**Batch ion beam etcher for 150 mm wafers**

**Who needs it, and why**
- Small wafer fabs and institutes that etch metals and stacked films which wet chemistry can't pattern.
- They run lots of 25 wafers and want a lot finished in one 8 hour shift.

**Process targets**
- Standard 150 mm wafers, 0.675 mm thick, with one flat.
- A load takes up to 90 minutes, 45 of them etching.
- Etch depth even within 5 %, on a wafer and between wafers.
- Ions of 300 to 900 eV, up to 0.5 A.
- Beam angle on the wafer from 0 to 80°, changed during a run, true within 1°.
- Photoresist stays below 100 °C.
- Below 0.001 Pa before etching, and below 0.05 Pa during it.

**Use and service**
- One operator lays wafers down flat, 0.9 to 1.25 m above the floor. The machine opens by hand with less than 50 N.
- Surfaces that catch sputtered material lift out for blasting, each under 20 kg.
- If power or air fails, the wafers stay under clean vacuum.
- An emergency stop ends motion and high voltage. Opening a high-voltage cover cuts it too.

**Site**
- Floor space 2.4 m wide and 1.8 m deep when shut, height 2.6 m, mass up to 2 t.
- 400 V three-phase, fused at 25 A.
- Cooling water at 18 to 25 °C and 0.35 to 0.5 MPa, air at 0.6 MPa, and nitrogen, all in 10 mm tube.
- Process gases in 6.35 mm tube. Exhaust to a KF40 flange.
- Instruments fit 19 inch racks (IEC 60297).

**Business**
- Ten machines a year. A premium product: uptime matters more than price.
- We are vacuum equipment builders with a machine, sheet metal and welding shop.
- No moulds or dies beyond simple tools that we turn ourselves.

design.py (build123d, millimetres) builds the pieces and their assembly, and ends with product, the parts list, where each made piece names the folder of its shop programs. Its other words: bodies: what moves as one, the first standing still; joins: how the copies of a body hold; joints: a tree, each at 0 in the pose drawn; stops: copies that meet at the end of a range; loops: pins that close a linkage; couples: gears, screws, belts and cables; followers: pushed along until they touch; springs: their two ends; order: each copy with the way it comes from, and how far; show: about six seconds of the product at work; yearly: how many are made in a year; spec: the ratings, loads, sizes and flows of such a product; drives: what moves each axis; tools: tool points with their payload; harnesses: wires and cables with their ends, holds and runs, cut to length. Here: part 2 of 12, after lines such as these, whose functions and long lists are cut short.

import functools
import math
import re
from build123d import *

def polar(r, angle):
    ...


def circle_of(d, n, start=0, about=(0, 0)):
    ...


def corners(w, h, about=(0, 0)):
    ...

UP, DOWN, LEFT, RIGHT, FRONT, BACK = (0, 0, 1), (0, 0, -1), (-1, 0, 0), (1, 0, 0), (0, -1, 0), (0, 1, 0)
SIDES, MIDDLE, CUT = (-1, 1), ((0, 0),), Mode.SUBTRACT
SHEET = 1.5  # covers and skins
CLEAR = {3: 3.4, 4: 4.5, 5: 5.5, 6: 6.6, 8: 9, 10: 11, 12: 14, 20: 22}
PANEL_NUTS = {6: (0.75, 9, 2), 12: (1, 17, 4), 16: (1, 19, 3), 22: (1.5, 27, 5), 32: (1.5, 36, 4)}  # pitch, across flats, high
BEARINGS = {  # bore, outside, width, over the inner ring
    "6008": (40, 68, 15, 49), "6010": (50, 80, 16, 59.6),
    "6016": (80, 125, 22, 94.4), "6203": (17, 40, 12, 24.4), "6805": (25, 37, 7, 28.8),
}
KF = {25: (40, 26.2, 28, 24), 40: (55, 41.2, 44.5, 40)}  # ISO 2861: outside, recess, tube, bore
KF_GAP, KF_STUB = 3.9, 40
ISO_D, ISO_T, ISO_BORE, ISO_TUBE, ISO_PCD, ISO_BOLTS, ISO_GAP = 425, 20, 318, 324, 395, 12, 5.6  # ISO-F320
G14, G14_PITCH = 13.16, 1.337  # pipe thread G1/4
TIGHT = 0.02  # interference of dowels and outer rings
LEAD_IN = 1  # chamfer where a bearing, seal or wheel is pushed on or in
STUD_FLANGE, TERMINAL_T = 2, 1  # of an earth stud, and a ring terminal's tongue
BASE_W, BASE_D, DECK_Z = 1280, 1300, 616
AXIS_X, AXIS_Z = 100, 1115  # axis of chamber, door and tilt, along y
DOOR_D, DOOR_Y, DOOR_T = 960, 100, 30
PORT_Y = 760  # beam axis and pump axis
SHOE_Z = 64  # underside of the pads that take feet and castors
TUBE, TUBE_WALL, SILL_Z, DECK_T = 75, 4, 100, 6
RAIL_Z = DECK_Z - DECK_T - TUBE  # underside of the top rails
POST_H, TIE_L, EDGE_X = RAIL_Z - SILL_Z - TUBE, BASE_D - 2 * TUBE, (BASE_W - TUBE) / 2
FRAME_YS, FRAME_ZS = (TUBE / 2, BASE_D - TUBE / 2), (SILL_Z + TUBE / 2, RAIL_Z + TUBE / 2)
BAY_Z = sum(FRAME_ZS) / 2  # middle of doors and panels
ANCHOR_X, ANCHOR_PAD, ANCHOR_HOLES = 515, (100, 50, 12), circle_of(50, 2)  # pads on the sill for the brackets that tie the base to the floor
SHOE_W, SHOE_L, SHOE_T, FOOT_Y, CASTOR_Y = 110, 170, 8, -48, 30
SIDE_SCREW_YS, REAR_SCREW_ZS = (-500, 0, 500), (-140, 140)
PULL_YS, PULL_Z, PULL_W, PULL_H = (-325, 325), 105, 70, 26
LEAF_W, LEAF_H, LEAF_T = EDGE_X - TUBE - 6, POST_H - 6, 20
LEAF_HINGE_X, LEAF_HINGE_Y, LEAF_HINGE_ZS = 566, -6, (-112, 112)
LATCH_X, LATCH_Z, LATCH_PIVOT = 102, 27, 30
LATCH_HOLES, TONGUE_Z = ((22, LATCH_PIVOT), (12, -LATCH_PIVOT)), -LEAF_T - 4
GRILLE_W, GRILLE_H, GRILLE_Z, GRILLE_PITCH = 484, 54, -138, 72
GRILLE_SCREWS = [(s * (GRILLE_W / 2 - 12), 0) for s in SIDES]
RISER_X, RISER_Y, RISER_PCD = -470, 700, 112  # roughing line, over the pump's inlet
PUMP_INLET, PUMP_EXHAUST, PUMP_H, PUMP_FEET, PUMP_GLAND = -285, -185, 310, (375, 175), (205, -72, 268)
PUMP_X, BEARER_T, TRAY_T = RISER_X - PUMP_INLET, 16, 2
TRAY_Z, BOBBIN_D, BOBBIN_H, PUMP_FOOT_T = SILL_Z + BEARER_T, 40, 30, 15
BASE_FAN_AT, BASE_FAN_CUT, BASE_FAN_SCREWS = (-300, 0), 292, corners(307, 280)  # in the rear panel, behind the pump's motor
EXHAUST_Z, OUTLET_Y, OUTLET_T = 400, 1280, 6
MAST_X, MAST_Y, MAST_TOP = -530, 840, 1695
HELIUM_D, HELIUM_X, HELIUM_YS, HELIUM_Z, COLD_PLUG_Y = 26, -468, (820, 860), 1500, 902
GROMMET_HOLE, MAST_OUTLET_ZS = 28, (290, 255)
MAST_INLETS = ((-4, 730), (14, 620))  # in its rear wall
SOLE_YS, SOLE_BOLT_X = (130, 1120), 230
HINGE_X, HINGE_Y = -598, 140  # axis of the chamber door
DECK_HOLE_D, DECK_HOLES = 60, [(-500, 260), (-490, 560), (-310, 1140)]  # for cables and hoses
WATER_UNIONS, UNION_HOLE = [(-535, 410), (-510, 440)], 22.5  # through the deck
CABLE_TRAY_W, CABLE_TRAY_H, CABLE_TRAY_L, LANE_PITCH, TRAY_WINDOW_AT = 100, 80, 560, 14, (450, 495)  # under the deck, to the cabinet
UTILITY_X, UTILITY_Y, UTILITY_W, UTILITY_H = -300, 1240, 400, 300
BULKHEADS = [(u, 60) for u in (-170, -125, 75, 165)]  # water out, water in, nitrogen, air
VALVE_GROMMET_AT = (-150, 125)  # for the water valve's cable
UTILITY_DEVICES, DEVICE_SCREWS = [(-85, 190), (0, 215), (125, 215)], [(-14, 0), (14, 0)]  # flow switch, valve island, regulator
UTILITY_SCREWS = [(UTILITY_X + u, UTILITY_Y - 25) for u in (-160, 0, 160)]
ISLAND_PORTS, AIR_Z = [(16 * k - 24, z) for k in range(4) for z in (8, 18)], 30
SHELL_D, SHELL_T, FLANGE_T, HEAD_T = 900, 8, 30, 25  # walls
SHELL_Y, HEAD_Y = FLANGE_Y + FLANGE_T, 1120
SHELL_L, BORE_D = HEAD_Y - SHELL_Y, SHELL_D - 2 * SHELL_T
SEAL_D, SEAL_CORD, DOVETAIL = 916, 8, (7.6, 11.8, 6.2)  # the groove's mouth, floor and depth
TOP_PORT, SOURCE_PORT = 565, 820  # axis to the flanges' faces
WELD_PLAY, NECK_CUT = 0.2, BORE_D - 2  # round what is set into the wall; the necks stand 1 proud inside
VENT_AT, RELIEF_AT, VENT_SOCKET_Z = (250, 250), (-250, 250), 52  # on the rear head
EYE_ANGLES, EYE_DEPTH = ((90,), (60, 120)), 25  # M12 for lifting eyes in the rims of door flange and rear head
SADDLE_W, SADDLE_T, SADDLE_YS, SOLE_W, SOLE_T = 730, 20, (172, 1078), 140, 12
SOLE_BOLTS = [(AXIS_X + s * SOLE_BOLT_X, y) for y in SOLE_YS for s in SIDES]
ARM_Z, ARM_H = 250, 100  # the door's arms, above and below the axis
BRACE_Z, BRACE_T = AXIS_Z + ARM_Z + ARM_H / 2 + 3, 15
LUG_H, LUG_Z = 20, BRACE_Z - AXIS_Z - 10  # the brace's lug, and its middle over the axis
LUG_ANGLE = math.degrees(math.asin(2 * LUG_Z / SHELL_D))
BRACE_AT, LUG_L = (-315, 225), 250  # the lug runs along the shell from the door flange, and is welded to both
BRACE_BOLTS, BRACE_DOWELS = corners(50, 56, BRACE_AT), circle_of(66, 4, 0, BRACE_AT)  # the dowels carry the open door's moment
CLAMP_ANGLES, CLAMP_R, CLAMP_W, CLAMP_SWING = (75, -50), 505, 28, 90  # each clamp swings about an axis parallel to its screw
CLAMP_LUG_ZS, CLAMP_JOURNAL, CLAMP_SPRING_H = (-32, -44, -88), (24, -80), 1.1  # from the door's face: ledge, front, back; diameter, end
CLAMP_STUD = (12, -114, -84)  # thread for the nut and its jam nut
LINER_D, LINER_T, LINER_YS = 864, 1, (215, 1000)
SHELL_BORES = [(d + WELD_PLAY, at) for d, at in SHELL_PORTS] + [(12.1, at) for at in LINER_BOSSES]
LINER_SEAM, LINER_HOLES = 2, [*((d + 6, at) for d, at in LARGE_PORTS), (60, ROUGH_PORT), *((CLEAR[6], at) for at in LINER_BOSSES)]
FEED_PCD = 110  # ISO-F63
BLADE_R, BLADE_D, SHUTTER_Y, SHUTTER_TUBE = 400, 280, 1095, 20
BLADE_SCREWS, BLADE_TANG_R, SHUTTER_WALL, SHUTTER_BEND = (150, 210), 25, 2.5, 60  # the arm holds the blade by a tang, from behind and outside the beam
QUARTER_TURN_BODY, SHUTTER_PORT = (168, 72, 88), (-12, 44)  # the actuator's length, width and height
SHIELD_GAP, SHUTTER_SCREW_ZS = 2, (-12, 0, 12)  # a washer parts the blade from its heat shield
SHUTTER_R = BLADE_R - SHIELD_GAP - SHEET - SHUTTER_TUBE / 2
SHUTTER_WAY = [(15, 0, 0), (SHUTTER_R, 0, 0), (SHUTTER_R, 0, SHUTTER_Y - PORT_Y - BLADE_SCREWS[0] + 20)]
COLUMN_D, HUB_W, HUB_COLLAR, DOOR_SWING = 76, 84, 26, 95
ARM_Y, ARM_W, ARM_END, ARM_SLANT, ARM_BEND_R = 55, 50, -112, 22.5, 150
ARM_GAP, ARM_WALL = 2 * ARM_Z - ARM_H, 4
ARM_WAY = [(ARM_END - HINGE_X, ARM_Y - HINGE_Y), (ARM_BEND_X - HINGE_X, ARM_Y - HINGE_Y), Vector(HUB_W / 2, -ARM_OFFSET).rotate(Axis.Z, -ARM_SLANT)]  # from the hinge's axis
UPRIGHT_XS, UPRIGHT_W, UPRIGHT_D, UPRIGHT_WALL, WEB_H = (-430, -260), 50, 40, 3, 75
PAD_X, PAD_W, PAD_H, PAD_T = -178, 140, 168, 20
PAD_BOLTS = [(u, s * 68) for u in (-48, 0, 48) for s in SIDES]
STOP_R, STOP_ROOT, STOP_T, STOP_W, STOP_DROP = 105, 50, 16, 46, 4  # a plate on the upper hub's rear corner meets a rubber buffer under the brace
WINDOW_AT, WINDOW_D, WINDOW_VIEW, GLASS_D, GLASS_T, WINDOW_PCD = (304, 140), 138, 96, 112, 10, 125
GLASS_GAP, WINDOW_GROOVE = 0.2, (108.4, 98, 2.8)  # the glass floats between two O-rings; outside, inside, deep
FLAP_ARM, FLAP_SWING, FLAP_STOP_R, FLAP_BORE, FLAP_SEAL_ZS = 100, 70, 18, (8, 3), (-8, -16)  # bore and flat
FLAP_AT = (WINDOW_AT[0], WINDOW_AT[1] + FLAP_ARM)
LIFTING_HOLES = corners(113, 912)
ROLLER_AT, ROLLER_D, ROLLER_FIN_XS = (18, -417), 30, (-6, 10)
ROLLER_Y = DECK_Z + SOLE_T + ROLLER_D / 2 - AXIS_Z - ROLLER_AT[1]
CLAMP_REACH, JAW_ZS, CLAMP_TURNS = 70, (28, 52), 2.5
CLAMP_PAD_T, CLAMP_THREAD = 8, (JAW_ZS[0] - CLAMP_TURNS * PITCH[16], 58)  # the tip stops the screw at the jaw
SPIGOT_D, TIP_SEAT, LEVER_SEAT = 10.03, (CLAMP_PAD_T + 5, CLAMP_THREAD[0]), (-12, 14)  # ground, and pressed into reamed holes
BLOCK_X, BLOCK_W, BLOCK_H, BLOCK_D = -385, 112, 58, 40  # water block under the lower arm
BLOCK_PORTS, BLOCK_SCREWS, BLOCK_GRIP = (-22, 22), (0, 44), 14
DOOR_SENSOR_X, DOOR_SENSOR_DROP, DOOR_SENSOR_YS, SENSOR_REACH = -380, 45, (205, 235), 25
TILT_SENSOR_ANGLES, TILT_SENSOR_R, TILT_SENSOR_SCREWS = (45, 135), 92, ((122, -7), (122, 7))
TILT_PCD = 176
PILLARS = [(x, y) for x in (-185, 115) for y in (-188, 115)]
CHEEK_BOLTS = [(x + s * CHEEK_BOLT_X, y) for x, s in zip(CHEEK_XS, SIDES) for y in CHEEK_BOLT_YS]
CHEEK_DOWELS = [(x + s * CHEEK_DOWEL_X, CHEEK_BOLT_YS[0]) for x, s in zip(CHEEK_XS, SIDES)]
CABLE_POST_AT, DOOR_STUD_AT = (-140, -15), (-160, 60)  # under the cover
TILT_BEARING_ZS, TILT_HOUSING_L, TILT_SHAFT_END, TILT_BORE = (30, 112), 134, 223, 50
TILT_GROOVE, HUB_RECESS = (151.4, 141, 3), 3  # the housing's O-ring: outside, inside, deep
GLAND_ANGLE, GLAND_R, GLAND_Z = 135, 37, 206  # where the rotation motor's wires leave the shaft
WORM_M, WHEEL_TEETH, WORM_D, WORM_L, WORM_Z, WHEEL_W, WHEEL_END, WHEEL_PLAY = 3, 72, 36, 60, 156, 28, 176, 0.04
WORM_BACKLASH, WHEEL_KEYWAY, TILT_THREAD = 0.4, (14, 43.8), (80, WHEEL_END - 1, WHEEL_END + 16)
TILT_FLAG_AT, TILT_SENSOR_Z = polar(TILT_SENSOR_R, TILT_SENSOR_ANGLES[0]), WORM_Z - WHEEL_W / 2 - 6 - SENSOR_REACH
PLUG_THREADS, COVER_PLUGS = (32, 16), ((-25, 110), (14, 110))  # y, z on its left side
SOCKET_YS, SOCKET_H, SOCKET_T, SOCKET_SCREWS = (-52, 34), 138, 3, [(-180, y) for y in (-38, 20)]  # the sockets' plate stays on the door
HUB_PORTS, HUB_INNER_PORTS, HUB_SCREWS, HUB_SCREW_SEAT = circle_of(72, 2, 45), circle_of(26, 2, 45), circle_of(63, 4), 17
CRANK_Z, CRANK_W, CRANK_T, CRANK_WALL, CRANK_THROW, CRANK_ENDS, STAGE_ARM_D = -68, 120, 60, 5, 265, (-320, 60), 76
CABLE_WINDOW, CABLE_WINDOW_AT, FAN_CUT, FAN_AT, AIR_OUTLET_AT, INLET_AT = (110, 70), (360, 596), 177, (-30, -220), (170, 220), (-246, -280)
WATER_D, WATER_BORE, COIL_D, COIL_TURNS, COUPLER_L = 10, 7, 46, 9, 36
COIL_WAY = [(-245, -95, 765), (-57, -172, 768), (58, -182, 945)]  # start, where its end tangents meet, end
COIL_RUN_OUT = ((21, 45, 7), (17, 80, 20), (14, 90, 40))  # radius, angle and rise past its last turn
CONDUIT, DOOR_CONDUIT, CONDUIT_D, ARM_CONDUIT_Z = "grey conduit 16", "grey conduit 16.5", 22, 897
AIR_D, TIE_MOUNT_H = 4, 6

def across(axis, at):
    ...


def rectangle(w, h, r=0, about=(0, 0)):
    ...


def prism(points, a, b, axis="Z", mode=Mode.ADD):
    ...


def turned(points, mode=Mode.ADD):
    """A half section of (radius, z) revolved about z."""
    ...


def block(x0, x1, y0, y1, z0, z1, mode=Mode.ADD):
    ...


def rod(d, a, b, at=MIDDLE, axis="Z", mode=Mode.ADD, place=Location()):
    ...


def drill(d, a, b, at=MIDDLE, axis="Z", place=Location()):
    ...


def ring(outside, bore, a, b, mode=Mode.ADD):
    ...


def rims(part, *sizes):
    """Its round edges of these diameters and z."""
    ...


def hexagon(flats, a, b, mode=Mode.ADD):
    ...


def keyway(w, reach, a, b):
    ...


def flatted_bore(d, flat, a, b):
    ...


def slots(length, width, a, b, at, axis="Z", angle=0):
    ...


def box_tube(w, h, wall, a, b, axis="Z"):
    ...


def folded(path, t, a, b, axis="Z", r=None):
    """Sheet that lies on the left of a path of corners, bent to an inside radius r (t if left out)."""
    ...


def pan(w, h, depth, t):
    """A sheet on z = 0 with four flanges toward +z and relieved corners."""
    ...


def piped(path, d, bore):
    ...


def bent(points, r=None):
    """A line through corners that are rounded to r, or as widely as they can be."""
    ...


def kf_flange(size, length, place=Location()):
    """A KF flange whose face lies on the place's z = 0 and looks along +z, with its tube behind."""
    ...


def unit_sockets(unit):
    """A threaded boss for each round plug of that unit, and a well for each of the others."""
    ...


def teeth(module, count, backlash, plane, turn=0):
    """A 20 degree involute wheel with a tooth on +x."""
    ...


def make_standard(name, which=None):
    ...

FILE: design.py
def make_vented_screw(name):
    with BuildPart() as part:
        add(make_standard(name))
        drill(1, -100, 100)
    return part.part


def make_lock_nut(d, outside, high):
    with BuildPart() as part:
        ring(outside, d, 0, high)
        with PolarLocations(outside / 2, 4):
            Box(6, 7, 2 * high, mode=CUT)
        drill(3, outside / 2 - 2, outside / 2, [(0, high / 2)], "X", Rot(0, 0, 45))  # socket of its locking screw
    return part.part


def make_key(w, h, length):
    with BuildPart() as part:  # DIN 6885 A, standing on x = 0
        with BuildSketch(Plane.YZ):
            SlotOverall(length, w, rotation=90)
        extrude(amount=h)
    return part.part


def make_sleeve(outside, bore, length):
    with BuildPart() as part:
        ring(outside, bore, 0, length)
    return part.part


def make_pillar(flats, length, d, stud, vent=0):
    with BuildPart() as part:
        hexagon(flats, 0, length)
        rod(d, -stud, 0)
        drill(d, length - min(3.5 * d, length - 3), length)
        if vent:
            drill(vent, -stud, length)
            drill(vent, 0, flats, [(0, 2)], "Y")
    return part.part


def make_panel_nut(d):
    with BuildPart() as part:
        hexagon(PANEL_NUTS[d][1], 0, PANEL_NUTS[d][2])
        drill(d, 0, PANEL_NUTS[d][2])
    return part.part


def make_cable_gland():
    with BuildPart() as part:
        rod(32, -8, 0)
        hexagon(36, 0, 5)
        rod(32, 5, 14)
        hexagon(36, 14, 30)
        drill(18.2, -8, 30)
    return part.part


def make_grommet():
    with BuildPart() as part:  # pushed in
        r = GROMMET_HOLE / 2 + 0.1
        turned([(CONDUIT_D / 2, -6), (r - 1, -6), (r, -4.5), (r, 0), (17, 0), (17, 3, 1.5), (CONDUIT_D / 2, 3, 1.5)])
    return part.part


def make_cam_follower(d, width, stud, stud_d=10):
    with BuildPart() as part:
        rod(stud_d, -stud, 0)
        rod(1.6 * stud_d, 0, 1)
        rod(d, 1, 1 + width)
        hexagon(stud_d / 2, width - 3, 1 + width, CUT)
    return part.part


def make_water_fitting():
    with BuildPart() as part:
        rod(G14, -8, 0)
        hexagon(17, 0, 14)
        rod(15, 14, 22)
        drill(7, -8, 22)
        drill(10.1, 6, 22)
        ring(11, WATER_D - 0.1, 12, 20)  # seal and collet
    return part.part


def make_kf_ring(size):
    with BuildPart() as part:  # centering ring with its O-ring, squeezed
        outside, recess, _, bore = KF[size]
        ring(recess - 0.2, bore, -2, KF_GAP + 2)
        ring(outside - 1.8, bore, 0, KF_GAP)
    return part.part


def make_kf_clamp(size, side):
    with BuildPart() as part:  # the half on that side of y = 0
        r, bore, mid = KF[size][0] / 2, KF[size][0] / 2 - 4, KF_GAP / 2
        wide = lambda at: 3 + mid + 0.02 + (r - at) * math.tan(math.radians(15))
        rod(2 * r + 15, mid - 8, mid + 8)
        block(r, r + 21.5, -9, 9, mid - 8, mid + 8)  # lugs
        rod(12, mid - 8, mid + 8, [(-r - 11.5, 0)])  # hinge
        rod(10, -17, 13, [(r + 15.5, mid)], "Y")  # swing bolt
        block(r + 14, r + 17, -23, -13, mid - 13, mid + 13)  # wing nut
        drill(2 * bore, mid - 8, mid + 8)
        turned([(bore, mid - wide(bore)), (r + 1, mid - wide(r + 1)), (r + 1, mid + wide(r + 1)), (bore, mid + wide(bore))], CUT)
        block(-3 * r, 3 * r, 0, -2 * side * r, -r, r, CUT)
    return part.part


def make_iso_ring(lip, bore, outside, web):
    with BuildPart() as part:  # centering ring with its O-ring, squeezed
        ring(lip, bore, -2, web + 2)
        ring(outside, bore, 0, web)
    return part.part


# ---- Base
def make_base_rail():
    with BuildPart() as part:
        box_tube(TUBE, TUBE, TUBE_WALL, -BASE_W / 2, BASE_W / 2, "X")
    return part.part


def make_base_post():
    with BuildPart() as part:  # tapped for the rear panel; the front posts turn these holes inward
        box_tube(TUBE, TUBE, TUBE_WALL, -POST_H / 2, POST_H / 2)
        drill(5, 0, TUBE, [(0, z) for z in REAR_SCREW_ZS], "Y")
    return part.part


def make_side_tie():
    with BuildPart() as part:
        box_tube(TUBE, TUBE, TUBE_WALL, -TIE_L / 2, TIE_L / 2, "Y")
        drill(5, -TUBE, 0, [(y, 0) for y in SIDE_SCREW_YS], "X")
    return part.part


def make_column_tie():
    with BuildPart() as part:
        add(make_side_tie())
        drill(CLEAR[20], 0, TUBE, [(HINGE_X + EDGE_X, HINGE_Y - BASE_D / 2)])
        drill(46, -TUBE, 0, [(HINGE_X + EDGE_X, HINGE_Y - BASE_D / 2)])  # for the socket spanner
    return part.part


def make_pump_bearer():
    with BuildPart() as part:
        block(-TUBE / 2, TUBE / 2, -TIE_L / 2, TIE_L / 2, 0, BEARER_T)
        drill(8, 0, BEARER_T, [(0, RISER_Y - BASE_D / 2 + s * PUMP_FEET[1] / 2) for s in SIDES])
    return part.part


def make_shoe():
    with BuildPart() as part:
        high = SILL_Z - SHOE_Z
        folded([(-SHOE_L / 2, high), (-SHOE_L / 2, 0), (SHOE_L / 2, 0), (SHOE_L / 2, high)], SHOE_T, -SHOE_W / 2, SHOE_W / 2, "X", 1.5 * SHOE_T)
        drill(12, 0, SHOE_T, [(0, FOOT_Y), (0, CASTOR_Y)])
    return part.part


def make_deck():
    with BuildPart() as part:
        block(-BASE_W / 2, BASE_W / 2, 0, BASE_D, 0, DECK_T)
        drill(CLEAR[12], 0, DECK_T, SOLE_BOLTS)
        drill(CLEAR[20], 0, DECK_T, [(HINGE_X, HINGE_Y)])
        drill(DECK_HOLE_D, 0, DECK_T, [(RISER_X, RISER_Y), *DECK_HOLES, (MAST_X, MAST_Y)])
        drill(UNION_HOLE, 0, DECK_T, WATER_UNIONS)
        drill(6, 0, DECK_T, UTILITY_SCREWS + circle_of(RISER_PCD, 2, 90, (RISER_X, RISER_Y)))
    return part.part


def make_deck_grommet():
    with BuildPart() as part:
        r = DECK_HOLE_D / 2
        turned([(r - 5, 3, 2), (r + 5, 3, 2), (r + 5, 0), (r, 0), (r, -DECK_T), (r + 5, -DECK_T), (r + 5, -DECK_T - 3, 2), (r - 5, -DECK_T - 3, 2)])
    return part.part


def make_cable_tray():
    with BuildPart() as part:  # hangs by its top flange; the bridges between the slots take ties
        w = CABLE_TRAY_W / 2
        folded([(-w, CABLE_TRAY_H / 2), (-w, 0), (w, 0), (w, CABLE_TRAY_H), (w - 20, CABLE_TRAY_H)], SHEET, -CABLE_TRAY_L / 2, CABLE_TRAY_L / 2, "X")
        slots(24, 6, 0, SHEET, [(x, y) for x in range(-240, 241, 120) for y in range(-35, 36, LANE_PITCH)])
    return part.part


def make_outlet_bracket():
    with BuildPart() as part:  # hangs under the rear rail
        w, top = RISER_PCD / 2 + 12, RAIL_Z - EXHAUST_Z
        prism([(-w, -w, 20), (w, -w, 20), (w, top), (-w, top)], -OUTLET_T, 0)
        drill(KF[40][0] + 5, -OUTLET_T, 0)
        drill(6, -OUTLET_T, 0, circle_of(RISER_PCD, 2, 90))
    return part.part


def make_earth_stud():
    with BuildPart() as part:  # ISO 13918 PT
        rod(13, 0, STUD_FLANGE)
        rod(6, STUD_FLANGE, STUD_FLANGE + 16)
    return part.part


def make_anchor_pad():
    with BuildPart() as part:
        length, wide, thick = ANCHOR_PAD
        prism(rectangle(length, wide), 0, thick)
        drill(10, 0, thick, ANCHOR_HOLES)
    return part.part


def make_keeper():
    with BuildPart() as part:  # the door shuts on it, and the latch's tongue goes behind it
        block(-10, 10, 0, 3, -POST_H / 2 + 10, POST_H / 2 - 10)
    return part.part


def make_mast():
    with BuildPart() as part:
        box_tube(TUBE, TUBE, TUBE_WALL, 0, MAST_TOP - DECK_Z - 3)
        drill(GROMMET_HOLE, -TUBE, 0, [(0, z) for z in MAST_OUTLET_ZS], "X")
        drill(GROMMET_HOLE, 0, TUBE, MAST_INLETS, "Y")
    return part.part


def make_mast_cap():
    with BuildPart() as part:
        prism(rectangle(TUBE, TUBE, 1.5 * TUBE_WALL), 0, 3)
    return part.part


def make_coupling_shelf():
    with BuildPart() as part:
        x = HELIUM_X - MAST_X - TUBE / 2
        block(0, 50, -TUBE / 2, COLD_PLUG_Y - MAST_Y + 28, -6, 0)
        drill(UNION_HOLE, -6, 0, [(x, y - MAST_Y) for y in HELIUM_YS])
        drill(PLUG_THREADS[0] + 0.5, -6, 0, [(x, COLD_PLUG_Y - MAST_Y)])
    return part.part


def make_side_panel():
    with BuildPart() as part:
        block(-BASE_D / 2, BASE_D / 2, SILL_Z - BAY_Z, DECK_Z - BAY_Z, 0, SHEET)
        drill(CLEAR[5], 0, SHEET, [(y, z - BAY_Z) for y in SIDE_SCREW_YS for z in FRAME_ZS])
        for y in PULL_YS:
            prism(rectangle(PULL_W, PULL_H, 3, (y, PULL_Z)), 0, SHEET, mode=CUT)
    return part.part


def make_window_panel():
    with BuildPart() as part:  # the side toward the cabinet
        add(make_side_panel())
        prism(rectangle(*CABLE_WINDOW, 12, (TRAY_WINDOW_AT[0] - BASE_D / 2, TRAY_WINDOW_AT[1] - BAY_Z)), 0, SHEET, mode=CUT)
    return part.part


def make_flush_pull():
    with BuildPart() as part:
        prism(rectangle(PULL_W + 8, PULL_H + 8, 5), 0, 2)
        prism(rectangle(PULL_W + 0.08, PULL_H + 0.08, 3), -16, 0)
        prism(rectangle(PULL_W - 4, PULL_H - 4, 2), -14, 2, mode=CUT)
    return part.part


def make_rear_panel():
    with BuildPart() as part:
        block(-BASE_W / 2, BASE_W / 2, SILL_Z - BAY_Z, DECK_Z - BAY_Z, 0, SHEET)
        drill(CLEAR[5], 0, SHEET, [(x, z) for x in (-EDGE_X, 0, EDGE_X) for z in REAR_SCREW_ZS])
        drill(60, 0, SHEET, [(-PUMP_X - PUMP_EXHAUST, EXHAUST_Z - BAY_Z)])
        prism(rectangle(BASE_FAN_CUT, BASE_FAN_CUT, 0, BASE_FAN_AT), 0, SHEET, mode=CUT)
        drill(CLEAR[4], 0, SHEET, BASE_FAN_SCREWS, place=Pos(*BASE_FAN_AT))
        slots(60, 7, 0, SHEET, [(100 + GRILLE_PITCH * i, 20 * j - 60) for i in range(3) for j in range(8)])
    return part.part


def make_left_door():
    with BuildPart() as part:  # its face lies on z = 0, the latch toward -x
        pan(LEAF_W, LEAF_H, LEAF_T, SHEET)
        prism(rectangle(6 * GRILLE_PITCH, GRILLE_H - 10, 3, (0, GRILLE_Z)), 0, SHEET, mode=CUT)
        drill(3, 0, SHEET, [(u, GRILLE_Z) for u, _ in GRILLE_SCREWS])
        for d, v in LATCH_HOLES:
            drill(d + 0.2, 0, SHEET, [(LATCH_X - EDGE_X / 2, LATCH_Z + v)])
    return part.part


def make_right_door():
    with BuildPart() as part:
        add(make_left_door())
        mirror(about=Plane.YZ, mode=Mode.REPLACE)
    return part.part


def make_grille():
    with BuildPart() as part:
        prism(rectangle(GRILLE_W, GRILLE_H, 3), 0, SHEET)
        slots(60, 8, 0, SHEET, [((i - 2.5) * GRILLE_PITCH, 14 * j) for i in range(6) for j in (-1, 0, 1)])
        drill(CLEAR[3], 0, SHEET, GRILLE_SCREWS)
    return part.part


def make_hinge_post_leaf():
    with BuildPart() as part:
        for s in SIDES:
            rod(10, s * 15, s * 32)
            block(0, 8, 2, -LEAF_HINGE_Y, s * 15, s * 32)
        block(6, 18, 3, -LEAF_HINGE_Y, -32, 32)
        rod(5, -15, 15)
    return part.part


def make_hinge_door_leaf():
    with BuildPart() as part:
        rod(10, -14.95, 14.95)
        block(-8, 0, 2, -LEAF_HINGE_Y, -14.95, 14.95)
        block(-18, -6, 3, -LEAF_HINGE_Y, -32, 32)
        drill(5.1, -15, 15)
    return part.part


def make_latch_body():
    with BuildPart() as part:
        prism(rectangle(30, 100, 6), 0, 2)
        for d, v in LATCH_HOLES:
            rod(d, -18, 0, [(0, v)])
        drill(10.1, -18, 2, [(0, LATCH_PIVOT)])
    return part.part


def make_latch_handle():
    with BuildPart() as part:
        prism(rectangle(18, 84, 8, (0, -LATCH_PIVOT)), 2.05, 7)
        rod(10, TONGUE_Z, 3)
        rod(16, TONGUE_Z, -18.05)
        prism(rectangle(8, 8), TONGUE_Z - 2.8, TONGUE_Z)
        drill(5, TONGUE_Z - 3, TONGUE_Z + 12)
    return part.part


def make_latch_tongue():
    with BuildPart() as part:
        reach = LATCH_X - TUBE / 2 - 8
        prism([(-10, -9, 6), (reach, -9, 6), (reach, 9, 6), (-10, 9, 6)], 0, 3)
        prism(rectangle(8.1, 8.1), 0, 3, mode=CUT)
    return part.part


def make_levelling_foot():
    with BuildPart() as part:
        turned([(0, 0), (25, 0), (25, 5), (11, 15), (8, 21), (0, 21)])
        hexagon(17, 21, 28)
        rod(12, 28, 78)
    return part.part


def make_castor():
    with BuildPart() as part:
        rod(50, -12.5, 12.5, [(15, -37)], "Y")
        fillet(part.edges().filter_by(GeomType.CIRCLE), 4)
        rod(8, -16, 16, [(15, -37)], "Y")
        for s in SIDES:
            prism([(-16, -10), (18, -10), (24, -46, 5), (6, -46, 5)], s * 13, s * 16, "Y")
        rod(46, -10, 0)
        rod(12, 0, 12)
    return part.part


def make_drip_tray():
    with BuildPart() as part:
        pan(BASE_W - 2 * TUBE, TIE_L, 25, TRAY_T)
        drill(CLEAR[8], 0, TRAY_T, corners(*PUMP_FEET, (PUMP_X, RISER_Y - BASE_D / 2)))
    return part.part


def make_vane_pump():
    with BuildPart() as part:
        for x in (-PUMP_FEET[0] / 2, PUMP_FEET[0] / 2):
            block(x - 25, x + 25, -125, 125, 0, PUMP_FOOT_T)
            block(x - 25, x + 25, -60, 60, PUMP_FOOT_T, 90)
        prism(rectangle(206, 210, 30, (0, 160)), -370, -20, "X")  # oil box
        rod(40, -375, -370, [(0, 140)], "X")  # sight glass
        rod(150, -20, 60, [(0, 150)], "X")
        rod(195, 60, 375, [(0, 150)], "X")  # motor
        block(150, 260, -50, 50, 230, 290)  # terminal box
        rod(22, PUMP_GLAND[1], -PUMP_GLAND[1], [PUMP_GLAND[::2]], "Y")  # its two glands
        for x in (PUMP_INLET, PUMP_EXHAUST):
            kf_flange(40, PUMP_H - 265, Pos(x, 0, PUMP_H))
        drill(CLEAR[8], 0, PUMP_FOOT_T, corners(*PUMP_FEET))
    return part.part


def make_rubber_mount():
    with BuildPart() as part:
        rod(BOBBIN_D, 0, BOBBIN_H)
        rod(8, -15, 0)
        drill(8, BOBBIN_H - 12, BOBBIN_H)
    return part.part


def make_utility_panel():
    with BuildPart() as part:
        folded([(-45, 0), (0, 0), (0, UTILITY_H), (-25, UTILITY_H)], 3, -UTILITY_W / 2, UTILITY_W / 2, "X")
        drill(CLEAR[6], 0, 3, [(x - UTILITY_X, y - UTILITY_Y) for x, y in UTILITY_SCREWS])
        drill(UNION_HOLE, -3, 0, BULKHEADS, "Y")
        drill(GROMMET_HOLE, -3, 0, [VALVE_GROMMET_AT], "Y")
        drill(CLEAR[4], -3, 0, [(x + u, z + v) for x, z in UTILITY_DEVICES for u, v in DEVICE_SCREWS], "Y")
    return part.part


def make_bulkhead_union():
    with BuildPart() as part:
        rod(22, -26, 0)
        hexagon(24, 0, 6)
        rod(19, 6, 16)
        drill(8, -26, 16)
        drill(10.1, -26, -8)
        drill(10.1, -2, 16)
    return part.part


def make_water_valve():
    with BuildPart() as part:  # its neck passes the panel
        rod(22, -26, 0)
        prism(rectangle(32, 32, 4), 0, 40)
        rod(19, 40, 50)
        rod(30, 16, 56, [(0, 20)], "Y")  # its coil
        drill(8, -26, 50)
        drill(10.1, -26, -8)
        drill(10.1, 32, 50)
    return part.part


def make_flow_switch():
    with BuildPart() as part:
        prism(rectangle(42, 70, 4), 0, 52)
        rod(20, -55, 55, [(0, 20)], "Y")
        drill(8, -55, 55, [(0, 20)], "Y")
        for s in SIDES:
            drill(10.1, s * 39, s * 55, [(0, 20)], "Y")
        unit_sockets("water")
        drill(4, 0, 8, DEVICE_SCREWS)
    return part.part


def make_valve_island():
    with BuildPart() as part:
        block(-45, 45, -25, 25, 0, 24)
        block(33, 55, -25, 25, 0, 42)  # inlet plate
        for u, _ in ISLAND_PORTS[::2]:
            block(u - 7.5, u + 7.5, -25, 58, 24, 52)
        drill(AIR_D + 0.1, -25, -12, ISLAND_PORTS[1:-1], "Y")
        drill(10.1, 39, 55, [(0, AIR_Z)], "X")
        unit_sockets("island")
        drill(4, 0, 8, DEVICE_SCREWS)
    return part.part


def make_air_regulator():
    with BuildPart() as part:
        prism(rectangle(44, 44, 4), 0, 52)
        rod(38, -105, 0, [(0, AIR_Z)], "Y")  # bowl
        rod(30, 0, 68, [(0, AIR_Z)], "Y")  # knob
        rod(40, 52, 70)  # gauge
        drill(8, -22, 22, [(0, AIR_Z)], "X")
        for s in SIDES:
            drill(10.1, s * 6, s * 22, [(0, AIR_Z)], "X")
        drill(4, 0, 8, DEVICE_SCREWS)
    return part.part


def make_tie_mount():
    with BuildPart() as part:
        prism(rectangle(28, 28, 3), 0, 2)
        prism(rectangle(10, 14, 1), 2, TIE_MOUNT_H)
        block(-5, 5, -3, 3, 2, 4, CUT)
    return part.part


# ---- Chamber: its pieces are drawn about the axis, which runs along y
def radial(angle, y, r=0):
    """A place on the chamber whose z points away from the axis and whose x points to the rear."""
    x, z = polar(1, angle)
    return Location(Plane(origin=(r * x, y, r * z), x_dir=BACK, z_dir=(x, 0, z)))


def make_shell():
    with BuildPart() as part:
        rod(SHELL_D, 0, SHELL_L, axis="Y")
        drill(BORE_D, 0, SHELL_L, axis="Y")
        for d, (angle, y) in SHELL_BORES:
            drill(d, 300, SHELL_D, place=radial(angle, y - SHELL_Y))
    return part.part


def eye_holes(angles, z):
    for angle in angles:
        drill(12, DOOR_D / 2 - EYE_DEPTH, DOOR_D / 2, [(0, z)], "X", Rot(0, 0, angle))


def dovetail(d, face, mouth, floor, deep):
    """A groove that keeps its O-ring when the joint is open."""
    turned([(d / 2 - mouth / 2, face), (d / 2 - floor / 2, face - deep), (d / 2 + floor / 2, face - deep), (d / 2 + mouth / 2, face)], CUT)


def make_door_flange():
    with BuildPart() as part:
        ring(DOOR_D, BORE_D, -FLANGE_T, 0)
        dovetail(SEAL_D, 0, *DOVETAIL)
        eye_holes(EYE_ANGLES[0], -18)
    return part.part


def make_rear_head():
    with BuildPart() as part:
        ring(DOOR_D, 70, 0, HEAD_T)  # ISO-F63 port
        drill(8, HEAD_T - 18, HEAD_T, circle_of(FEED_PCD, 4, 45))
        drill(KF[25][2] + WELD_PLAY, 0, HEAD_T, [VENT_AT, RELIEF_AT])
        eye_holes(EYE_ANGLES[1], HEAD_T / 2)
    return part.part


def port_tube(face):
    """Rolled from sheet, so its edges are square to the wall."""
    with BuildPart(mode=Mode.PRIVATE) as solid:
        rod(ISO_TUBE, 380, face - ISO_T / 2)
        drill(NECK_CUT, -ISO_D, ISO_D, axis="X")
    with BuildPart() as part:
        thicken(solid.faces().sort_by(SortBy.AREA)[-1], (ISO_BORE - ISO_TUBE) / 2)
    return part.part


def make_pump_neck():
    return port_tube(TOP_PORT)


def make_source_neck():
    return port_tube(SOURCE_PORT)


def make_port_flange():
    with BuildPart() as part:  # ISO-F320
        ring(ISO_D, ISO_BORE, -ISO_T, 0)
        drill(ISO_TUBE + WELD_PLAY, -ISO_T, -ISO_T / 2)
        drill(CLEAR[12], -ISO_T, 0, circle_of(ISO_PCD, ISO_BOLTS, 15))
    return part.part


def make_kf40_stub():
    with BuildPart() as part:
        kf_flange(40, KF_STUB)
    return part.part


def make_kf25_stub():
    with BuildPart() as part:
        kf_flange(25, KF_STUB)
    return part.part


def make_saddle():
    with BuildPart() as part:
        w, low = SADDLE_W / 2, DECK_Z + SOLE_T - AXIS_Z
        prism([(-w, low), (w, low), (w, low + 30), (200, low + 125), (-200, low + 125), (-w, low + 30)], -SADDLE_T / 2, SADDLE_T / 2)
        drill(SHELL_D + WELD_PLAY, -SADDLE_T, SADDLE_T)
    return part.part


def make_sole():
    with BuildPart() as part:
        prism(rectangle(SADDLE_W, SOLE_W, 5), 0, SOLE_T)
        drill(CLEAR[12], 0, SOLE_T, [(s * SOLE_BOLT_X, 0) for s in SIDES])
    return part.part


def make_brace_lug():
    with BuildPart() as part:  # its bevel lies on the shell
        x, lean = -polar(SHELL_D / 2, LUG_ANGLE)[0], LUG_H / 2 * math.tan(math.radians(LUG_ANGLE))
        low, top = LUG_Z - LUG_H / 2, LUG_Z + LUG_H / 2
        prism([(-460, low), (x - lean, low), (x + lean, top), (-460, top)], SHELL_Y, SHELL_Y + LUG_L, "Y")
        for d, places in ((10, BRACE_BOLTS), (8 - TIGHT, BRACE_DOWELS)):
            drill(d, low, top, places, place=Pos(-AXIS_X, 0))
    return part.part


def make_clamp_lug():
    with BuildPart() as part:  # about the clamp's axis; x points away from the chamber, z = 0 lies on the door's face
        foot, (ledge, front, back), (d, end) = DOOR_D / 2 - CLAMP_R, CLAMP_LUG_ZS, CLAMP_JOURNAL
        prism([(foot, -24), (20, -24, 10), (20, 24, 10), (foot, 24)], back, front)
        block(foot, -CLAMP_W / 2 - 0.15, -24, 24, front, ledge)  # stops the arm both ways
        drill(d, end - 1, front)
        drill(d + 2, front - 1, front)  # clears the fillet at the journal's root
        drill(13, back, end)
    return part.part


def make_liner_boss():
    with BuildPart() as part:
        rod(12, 0, (SHELL_D - LINER_D) / 2)
        drill(5, 0, 12)
    return part.part


def make_liner():
    with BuildPart() as part:  # catches what the beam throws off
        length = LINER_YS[1] - LINER_YS[0]
        rod(LINER_D, 0, length, axis="Y")
        drill(LINER_D - 2 * LINER_T, 0, length, axis="Y")
        block(-LINER_SEAM / 2, LINER_SEAM / 2, 0, length, -LINER_D, 0, CUT)
        for d, (angle, y) in LINER_HOLES:
            drill(d, 300, SHELL_D, place=radial(angle, y - LINER_YS[0]))
    return part.part


def make_feedthrough_housing():
    with BuildPart() as part:
        turned([(10.05, 4.5), (35, 4.5), (35, 0), (65, 0), (65, 12), (38, 12), (38, 70), (10.05, 70)])
        prism(rectangle(44, 100, 4), 60, 70)
        drill(20.1, 60, 70)
        drill(CLEAR[8], 0, 12, circle_of(FEED_PCD, 4, 45))
        drill(6, 60, 70, corners(30, 88))
    return part.part


def make_feedthrough_shaft():
    with BuildPart() as part:
        rod(20, -74, 74)
        rod(26, 70.05, 73)
        rod(26, 1.5, 4.45)
        prism(rectangle(11, 11), 74, 95)
        block(-10, 10, 8, 10, -74, -34, CUT)  # flat for the hub's screws
    return part.part


def make_actuator_adapter():
    with BuildPart() as part:  # ISO 5211 F05
        ring(110, 30, 0, 12)
        drill(CLEAR[6], 0, 12, corners(30, 88) + circle_of(50, 4, 45))
        drill(11, 0, 7, circle_of(50, 4, 45))
    return part.part


def make_shutter_actuator_body():
    with BuildPart() as part:
        length, wide, high = QUARTER_TURN_BODY
        prism(rectangle(wide, high, 8, (0, high / 2)), -length / 2, length / 2, "X")
        prism(rectangle(34, 40, 3, (33, 0)), high, high + 26)  # the sensor of both end positions
        unit_sockets("shutter")
        drill(21.1, 0, high)
        drill(27, 23.95, 48.05)
        drill(6, 0, 8.4, circle_of(50, 4, 45))
        rod(12, -wide / 2 - 16, -wide / 2, [SHUTTER_PORT], "Y")  # throttle fitting
        drill(AIR_D + 0.1, -wide / 2 - 16, -wide / 2 - 3, [SHUTTER_PORT], "Y")
        rod(12, -wide / 2 - 8, -wide / 2, [(-SHUTTER_PORT[0], SHUTTER_PORT[1])], "Y")  # breather of the spring chambers
    return part.part


def make_shutter_actuator_pinion():
    with BuildPart() as part:
        rod(21, 0, QUARTER_TURN_BODY[2] + 20)
        rod(26, 24, 48)
        prism(rectangle(11, 11), 0, 14, mode=CUT)
    return part.part


def make_shutter_hub():
    with BuildPart() as part:
        ring(50, 20, -20, 20)
        drill(SHUTTER_TUBE + 0.1, SHUTTER_WAY[0][0], 25, axis="X")
        drill(5, 0, 25, [(0, z) for z in SHUTTER_SCREW_ZS], "Y")
    return part.part


def make_shutter_arm():
    with BuildPart() as part:
        piped(bent(SHUTTER_WAY, SHUTTER_BEND), SHUTTER_TUBE, SHUTTER_TUBE - 2 * SHUTTER_WALL)
        drill(5, SHUTTER_R - SHUTTER_TUBE, BLADE_R, [(0, SHUTTER_Y - PORT_Y - z) for z in BLADE_SCREWS], "X")  # tapped through both walls
    return part.part


def make_shutter_blade():
    with BuildPart() as part:
        flank = math.degrees(math.acos((BLADE_D / 2 - BLADE_TANG_R) / BLADE_SCREWS[1]))
        disc, tang = [polar(BLADE_D / 2, a) for a in (flank, 180, -flank)], [Vector(polar(BLADE_TANG_R, a)) + (BLADE_SCREWS[1], 0) for a in (-flank, 0, flank)]
        with BuildSketch():
            with BuildLine():
                for arc, following in ((disc, tang), (tang, disc)):
                    ThreePointArc(*arc)
                    Line(arc[-1], following[0])
            make_face()
        extrude(amount=SHEET, dir=UP)
        drill(CLEAR[5], 0, SHEET, [(u, 0) for u in BLADE_SCREWS])
    return part.part


# ---- Chamber door: drawn from its outer face, z toward the operator
def make_chamber_door():
    with BuildPart() as part:
        rod(DOOR_D, -DOOR_T, 0)
        chamfer(part.edges().sort_by(Axis.Z)[-1], 3)
        drill(94, -DOOR_T, 0)
        drill(132.1, -4, 0)  # pilot of the tilt housing
        drill(8, -20, 0, circle_of(TILT_PCD, 8, 22.5) + CHEEK_BOLTS + LIFTING_HOLES)
        drill(8 - TIGHT, -15, 0, CHEEK_DOWELS)
        drill(6, -16, 0, [*PILLARS, *SOCKET_SCREWS, CABLE_POST_AT, *corners(36, 36, ROLLER_AT)])
        drill(10, -22, 0, [(PAD_X - AXIS_X + u, s * ARM_Z + v) for s in SIDES for u, v in PAD_BOLTS])
        for angle in TILT_SENSOR_ANGLES:
            drill(4, -10, 0, TILT_SENSOR_SCREWS, place=Rot(0, 0, angle))
        drill(WINDOW_VIEW - 4, -DOOR_T, 0, [WINDOW_AT])
        drill(5, -14, 0, circle_of(WINDOW_PCD, 6, 0, WINDOW_AT))
        with BuildSketch():  # groove of the window's O-ring
            with Locations(WINDOW_AT):
                Circle(WINDOW_GROOVE[0] / 2)
                Circle(WINDOW_GROOVE[1] / 2, mode=CUT)
        extrude(amount=-WINDOW_GROOVE[2], mode=CUT)
        drill(10.1, -DOOR_T, 0, [FLAP_AT])
        drill(4, -DOOR_T, 15 - DOOR_T, [(FLAP_AT[0], FLAP_AT[1] + FLAP_STOP_R)])
    return part.part


def make_window_ring():
    with BuildPart() as part:
        ring(WINDOW_D, WINDOW_VIEW, 0, GLASS_T + 6)
        chamfer(part.edges().group_by(Axis.Z)[-1], 1.5)
        drill(GLASS_D + 0.6, 0, GLASS_T + 2 * GLASS_GAP)
        drill(106.4, 0, GLASS_T + 2 * GLASS_GAP + WINDOW_GROOVE[2])  # seat of the cushion ring
        drill(CLEAR[5], 0, GLASS_T + 6, circle_of(WINDOW_PCD, 6))
    return part.part


def make_window_glass():
    with BuildPart() as part:
        rod(GLASS_D, 0, GLASS_T)
    return part.part


def make_flap_knob():
    with BuildPart() as part:
        rod(24, 0, 26)
        chamfer(part.edges().sort_by(Axis.Z)[-1], 2)
        rod(10, -DOOR_T - 0.1, 0)
        rod(FLAP_BORE[0], -DOOR_T - SHEET, 0)
        for z in FLAP_SEAL_ZS:
            ring(10, 7.1, z - 1.3, z + 1.3, CUT)  # O-ring groove
        block(FLAP_BORE[1], 5, -5, 5, -DOOR_T - SHEET, -DOOR_T - 0.1, CUT)  # flat that turns the flap
        drill(4, -DOOR_T - SHEET, -DOOR_T + 13)
    return part.part


def make_window_flap():
    with BuildPart() as part:
        rod(WINDOW_VIEW + 8, 0, SHEET, [(0, -FLAP_ARM)])
        rod(2 * FLAP_STOP_R + 18, 0, SHEET)
        block(-25, 25, -FLAP_ARM, 0, 0, SHEET)
        flatted_bore(FLAP_BORE[0] + 0.2, FLAP_BORE[1] + 0.1, 0, SHEET)
        with BuildSketch():
            SlotArc(Edge.make_circle(FLAP_STOP_R, start_angle=90, end_angle=90 + FLAP_SWING), 7.3)  # the stop screw's head runs here
        extrude(amount=SHEET, mode=CUT)
    return part.part


def make_roller_bracket():
    with BuildPart() as part:
        (left, right), end = ROLLER_FIN_XS, ROLLER_Y - 12
        prism([(-28, 28, 3), (-28, -28, 3), (left, -28, 7), (left, end, 3), (right, end, 3), (right, -28, 7), (28, -28, 3), (28, 28, 3)], 0, 10)
        prism([(left, end, 3), (right, end, 3), (right, -16, 7), (left, -16, 7)], 10, 32)
        drill(CLEAR[6], 0, 10, corners(36, 36))
        drill(10, left, right, [(ROLLER_Y, 20)], "X")
    return part.part


def make_hinge_column():
    with BuildPart() as part:
        low, top = AXIS_Z - ARM_Z - ARM_H / 2 - DECK_Z, BRACE_Z + BRACE_T - DECK_Z
        turned([(0, 0), (COLUMN_D / 2, 0), (COLUMN_D / 2, low - 5), (COLUMN_D / 2 - 2, low - 3), (24, low - 3), (24, low), (20, low), (20, top - 1.5), (18.5, top), (0, top)])
        drill(20, 0, 45)
        drill(12, top - 48, top)
    return part.part

def make_hinge_hub():
    with BuildPart() as part:  # the arm leaves toward +x
        prism(rectangle(HUB_W, HUB_W, 3), -ARM_H / 2, ARM_H / 2)
        with Locations(Rot(0, 0, 135) * Pos(STOP_ROOT + STOP_T / 2, 0)):
            Box(STOP_T, HUB_W, ARM_H, mode=CUT)  # seat of the stop plate
        rod(HUB_W - 1, -ARM_H / 2 - HUB_COLLAR, 0)
        drill(62, -ARM_H, ARM_H)
        drill(BEARINGS["6008"][1] - TIGHT, ARM_H / 2 - 15, ARM_H / 2)
        chamfer(rims(part, (BEARINGS["6008"][1] - TIGHT, ARM_H / 2)), LEAD_IN)
        drill(8, -HUB_W / 2, -30, [(0, -28), (0, 28)], "X")  # greasing holes
    return part.part


def make_hinge_sleeve():
    return make_sleeve(COLUMN_D, COLUMN_D - 10, ARM_GAP - 2 * HUB_COLLAR)


def make_door_arm():
    with BuildPart() as part:
        with BuildSketch(Plane(origin=ARM_WAY[0], x_dir=BACK, z_dir=RIGHT)):
            RectangleRounded(ARM_W, ARM_H, 1.5 * ARM_WALL)
            RectangleRounded(ARM_W - 2 * ARM_WALL, ARM_H - 2 * ARM_WALL, 0.5 * ARM_WALL, mode=CUT)
        sweep(path=bent(ARM_WAY, ARM_BEND_R))
        drill(6, -ARM_H / 2, 0, [(BLOCK_X + u - HINGE_X, ARM_Y - 5 - HINGE_Y) for u in BLOCK_SCREWS])  # for the water block; in the upper arm they vent the welds
    return part.part


def make_arm_cap():
    with BuildPart() as part:
        prism(rectangle(ARM_W, ARM_H, 6), 0, 3)
    return part.part


def make_upright():
    with BuildPart() as part:
        box_tube(UPRIGHT_W, UPRIGHT_D, UPRIGHT_WALL, -ARM_GAP / 2, ARM_GAP / 2)
    return part.part


def make_arm_web():
    with BuildPart() as part:
        block(UPRIGHT_W / 2, UPRIGHT_XS[1] - UPRIGHT_XS[0] - UPRIGHT_D / 2, -WEB_H / 2, WEB_H / 2, 0, 6)
    return part.part


def make_arm_pad():
    with BuildPart() as part:
        prism(rectangle(PAD_W, PAD_H, 6), 0, PAD_T)
        drill(CLEAR[10] + 1, 0, PAD_T, PAD_BOLTS)  # with play, to align the door
    return part.part


def make_hinge_brace():
    with BuildPart() as part:  # drawn from the hinge's axis
        rod(124, 0, BRACE_T)
        prism([(10, -56), (180, -8, 40), (240, 40, 60), (330, 40, 6), (330, 130, 6), (190, 130, 60), (-25, 55)], 0, BRACE_T)
        drill(40.05, 0, BRACE_T)
        drill(4, 0, BRACE_T, [(DOOR_SENSOR_X - HINGE_X, y - HINGE_Y) for y in DOOR_SENSOR_YS])
        for d, places in ((CLEAR[10], BRACE_BOLTS), (8, BRACE_DOWELS)):
            drill(d, 0, BRACE_T, places, place=Pos(-HINGE_X, -HINGE_Y))
    return part.part


def make_stop_plate():
    with BuildPart() as part:  # about the buffer's axis; 200 N at the door's edge load it with 2.2 kN and 65 MPa
        root, r = STOP_ROOT - STOP_R, STOP_W / 2
        prism([(root, -r), (r, -r, 8), (r, r, 8), (root, r)], -STOP_T, 0)
        drill(8, -STOP_T, 0)
    return part.part


def make_door_sensor_bracket():
    with BuildPart() as part:  # hangs under the brace
        front = ARM_Y + ARM_W / 2 + SENSOR_REACH
        folded([(DOOR_SENSOR_YS[1] + 10, 0), (front, 0), (front, -DOOR_SENSOR_DROP - 14)], 2, -13, 13, "X")
        drill(CLEAR[4], -2, 0, [(0, y) for y in DOOR_SENSOR_YS])
        drill(12.3, front, front + 2, [(0, -DOOR_SENSOR_DROP)], "Y")
    return part.part


def make_proximity_switch():
    with BuildPart() as part:  # its front nut lies on z = 0
        rod(12, -26, SENSOR_REACH - 1.5)
        hexagon(17, 0, 4)
    return part.part


def make_column_cap():
    return make_sleeve(56, CLEAR[12], 5)


def make_column_spacer():
    return make_sleeve(48, 40.1, 3)


def make_bearing_spacer():
    return make_sleeve(48.3, 40.3, 2 * ARM_Z + ARM_H - 2 * BEARINGS["6008"][2])


def make_clamp_arm():
    with BuildPart() as part:  # about its axis, as the lug
        w, (inner, outer), (d, end), front = CLAMP_W / 2, JAW_ZS, CLAMP_JOURNAL, CLAMP_LUG_ZS[1]
        tip, (stud, last, _) = -CLAMP_REACH - 16, CLAMP_STUD
        prism([(w, front), (w, outer, 16), (tip, outer, 6), (tip, inner, 4), (-w, inner, 9), (-w, front)], -w, w, "Y")
        prism([(w, -w), (-w, -w, w), (-w, w), (-CLAMP_W, w), (-CLAMP_W, -CLAMP_W), (w, -CLAMP_W)], front, CLAMP_LUG_ZS[0] + 1, mode=CUT)  # this corner passes the lug's ledge
        turned([(0, last), (stud / 2 - 1, last), (stud / 2, last + 1), (stud / 2, end), (d / 2 - 1, end), (d / 2 - 0.03, end + 1), (d / 2 - 0.03, front), (0, front)])
        drill(16, inner, outer, [(-CLAMP_REACH, 0)])
    return part.part


def make_clamp_screw():
    with BuildPart() as part:  # z = 0 on the door's face
        r, (end, start) = SPIGOT_D / 2, TIP_SEAT
        turned([(0, end - 1), (4.5, end - 1), (r, end), (r, start), (6.5, start), (8, start + 1.5), (8, 62), (14, 62), (14, 82), (12, 84), (0, 84)])
        drill(10, -14, 14, [(0, 73)], "X")
    return part.part


def make_clamp_tip():
    with BuildPart() as part:
        rod(22, CLAMP_PAD_T, CLAMP_THREAD[0])
        chamfer(part.edges().sort_by(Axis.Z)[0], 2)
        drill(10, CLAMP_PAD_T, CLAMP_THREAD[0])
    return part.part


def make_clamp_spring():
    with BuildPart() as part:  # DIN 2093 B 25, pressed 0.5
        turned([(12.5, 0), (12.5, 0.9), (6.1, CLAMP_SPRING_H), (6.1, CLAMP_SPRING_H - 0.9)])
    return part.part


def make_clamp_lever():
    with BuildPart() as part:
        r, (end, start) = SPIGOT_D / 2, LEVER_SEAT
        turned([(0, end - 1), (4.5, end - 1), (r, end), (r, start), (6, start), (6, 138.5), (4.5, 140), (0, 140)])
    return part.part


def make_clamp_pad():
    with BuildPart() as part:
        rod(76, 0, CLAMP_PAD_T)
        chamfer(part.edges().sort_by(Axis.Z)[-1], 2)
    return part.part


def make_water_block():
    with BuildPart() as part:
        block(-BLOCK_W / 2, BLOCK_W / 2, -BLOCK_D / 2, BLOCK_D / 2, -BLOCK_H, 0)
        drill(G14, -BLOCK_D / 2, BLOCK_D / 2, [(u, 16 - BLOCK_H) for u in BLOCK_PORTS], "Y")
        drill(CLEAR[6], -BLOCK_H, 0, [(u, 0) for u in BLOCK_SCREWS])
        drill(11, -BLOCK_H, -BLOCK_GRIP, [(u, 0) for u in BLOCK_SCREWS])
    return part.part


def coil_station(t):
    """A place on the coiled hose's axis, which sags along a parabola from t = 0 to 1."""
    a, b, c = (Vector(p) for p in COIL_WAY)
    along = (b - a) * (1 - t) + (c - b) * t
    return Location(Plane(a * (1 - t) ** 2 + b * 2 * t * (1 - t) + c * t * t, along.cross(Vector(BACK)), along))


COIL_ENDS = [[coil_station(t) * Pos(*polar(r, s * angle), s * z) for r, angle, z in COIL_RUN_OUT] for t, s in enumerate(SIDES)]
COIL_TAIL = COIL_ENDS[1][-1]


def make_coiled_hose(mouth):
    with BuildPart() as part:  # from the floor of the fitting on that mouth to its coupler
        steps = 8 * COIL_TURNS
        turns = [coil_station(k / steps) * Pos(*polar(COIL_D / 2, 45 * k)) for k in range(steps + 1)]
        start, *way = (place.position for place in (mouth * Pos(0, 0, 6), mouth * Pos(0, 0, 24), *COIL_ENDS[0][::-1], *turns, *COIL_ENDS[1]))
        with BuildLine(mode=Mode.PRIVATE) as path:
            Line(start, way[0])
            Spline(*way, tangents=(Plane(mouth).z_dir, Plane(COIL_TAIL).z_dir), tangent_scalars=(1, 1))
        piped(path.wire(), WATER_D, WATER_BORE)
        rod(15, 0, COUPLER_L, place=COIL_TAIL)
        drill(WATER_BORE - 0.5, 0, COUPLER_L, place=COIL_TAIL)
        drill(10.1, COUPLER_L - 16, COUPLER_L, place=COIL_TAIL)
    return part.part


# ---- Tilt drive
def make_tilt_housing():
    with BuildPart() as part:
        a, b, seat = TILT_BEARING_ZS[0] + BEARINGS["6016"][2], TILT_BEARING_ZS[1], (BEARINGS["6016"][1] - TIGHT) / 2
        turned([(seat, -4), (66, -4), (66, 0), (100, 0), (100, 16), (75, 16, 3), (75, TILT_HOUSING_L), (seat, TILT_HOUSING_L), (seat, b), (57, b), (57, a), (seat, a)])
        chamfer(rims(part, (2 * seat, -4), (2 * seat, TILT_HOUSING_L), (150, TILT_HOUSING_L), (200, 16)), LEAD_IN)
        ring(*TILT_GROOVE[:2], 0, TILT_GROOVE[2], CUT)
        drill(CLEAR[8], 0, 16, circle_of(TILT_PCD, 8, 22.5))
    return part.part


def make_seal_cartridge(shaft, outside, length):
    with BuildPart() as part:  # a slip fit, sealed by its own O-rings; both faces clear a bearing's inner ring
        ring(outside - 0.05, shaft + 0.1, 0, length)
        for a, b in ((0, 1), (length - 1, length)):
            drill((shaft + outside) / 2, a, b)
    return part.part


def make_tilt_shaft():
    with BuildPart() as part:
        back, shoulder, nut = CRANK_Z - CRANK_T / 2, TILT_BEARING_ZS[0], TILT_THREAD[2]
        turned([(0, back), (45, back), (45, shoulder - 2), (44, shoulder), (40, shoulder), (40, TILT_HOUSING_L), (40 - WHEEL_PLAY / 2, TILT_HOUSING_L + 1),
                (40 - WHEEL_PLAY / 2, nut), (38, nut + 2), (38, TILT_SHAFT_END), (0, TILT_SHAFT_END)])
        chamfer(rims(part, (76, TILT_SHAFT_END)), LEAD_IN)
        drill(TILT_BORE, back + 6, TILT_SHAFT_END)
        drill(46, -45, 0, [(0, CRANK_Z)], "X")  # into the crank
        with Locations(Rot(0, 0, GLAND_ANGLE)):
            block(GLAND_R, 40, -20, 20, GLAND_Z - 10, GLAND_Z + 10, CUT)  # the gland's seat
        drill(12, 0, GLAND_R, [(0, GLAND_Z)], "X", Rot(0, 0, GLAND_ANGLE))  # M12 x 1.5
        drill(5, TILT_SHAFT_END - 16, TILT_SHAFT_END, HUB_SCREWS)
        add(Pos(34.5, 0, WORM_Z) * make_key(14, 9, 32), mode=CUT)
    return part.part


def make_shaft_gland():
    with BuildPart() as part:
        rod(12, -6, 0)
        hexagon(14, 0, 3)
        rod(12, 3, 7)
        hexagon(14, 7, 17)
        drill(3.9, -6, 17)
    return part.part


def make_tilt_spacer():
    return make_sleeve(90, 80.2, TILT_BEARING_ZS[1] - TILT_BEARING_ZS[0] - BEARINGS["6016"][2])


def make_worm_wheel():
    with BuildPart() as part:  # hobbed straight across and run in on its worm, which wears the throat
        twist = math.degrees(WHEEL_W * WORM_M / WORM_D / (WORM_M * WHEEL_TEETH / 2))
        loft([teeth(WORM_M, WHEEL_TEETH, WORM_BACKLASH, across("Z", s * WHEEL_W / 2), s * twist / 2) for s in SIDES], ruled=True)
        rod(94, TILT_HOUSING_L - WORM_Z, 0)
        rod(110, 0, WHEEL_END - WORM_Z)
        drill(80, -30, 30)
        drill(6, -WHEEL_W / 2, 2, [TILT_FLAG_AT])
        keyway(*WHEEL_KEYWAY, -30, 30)
    return part.part
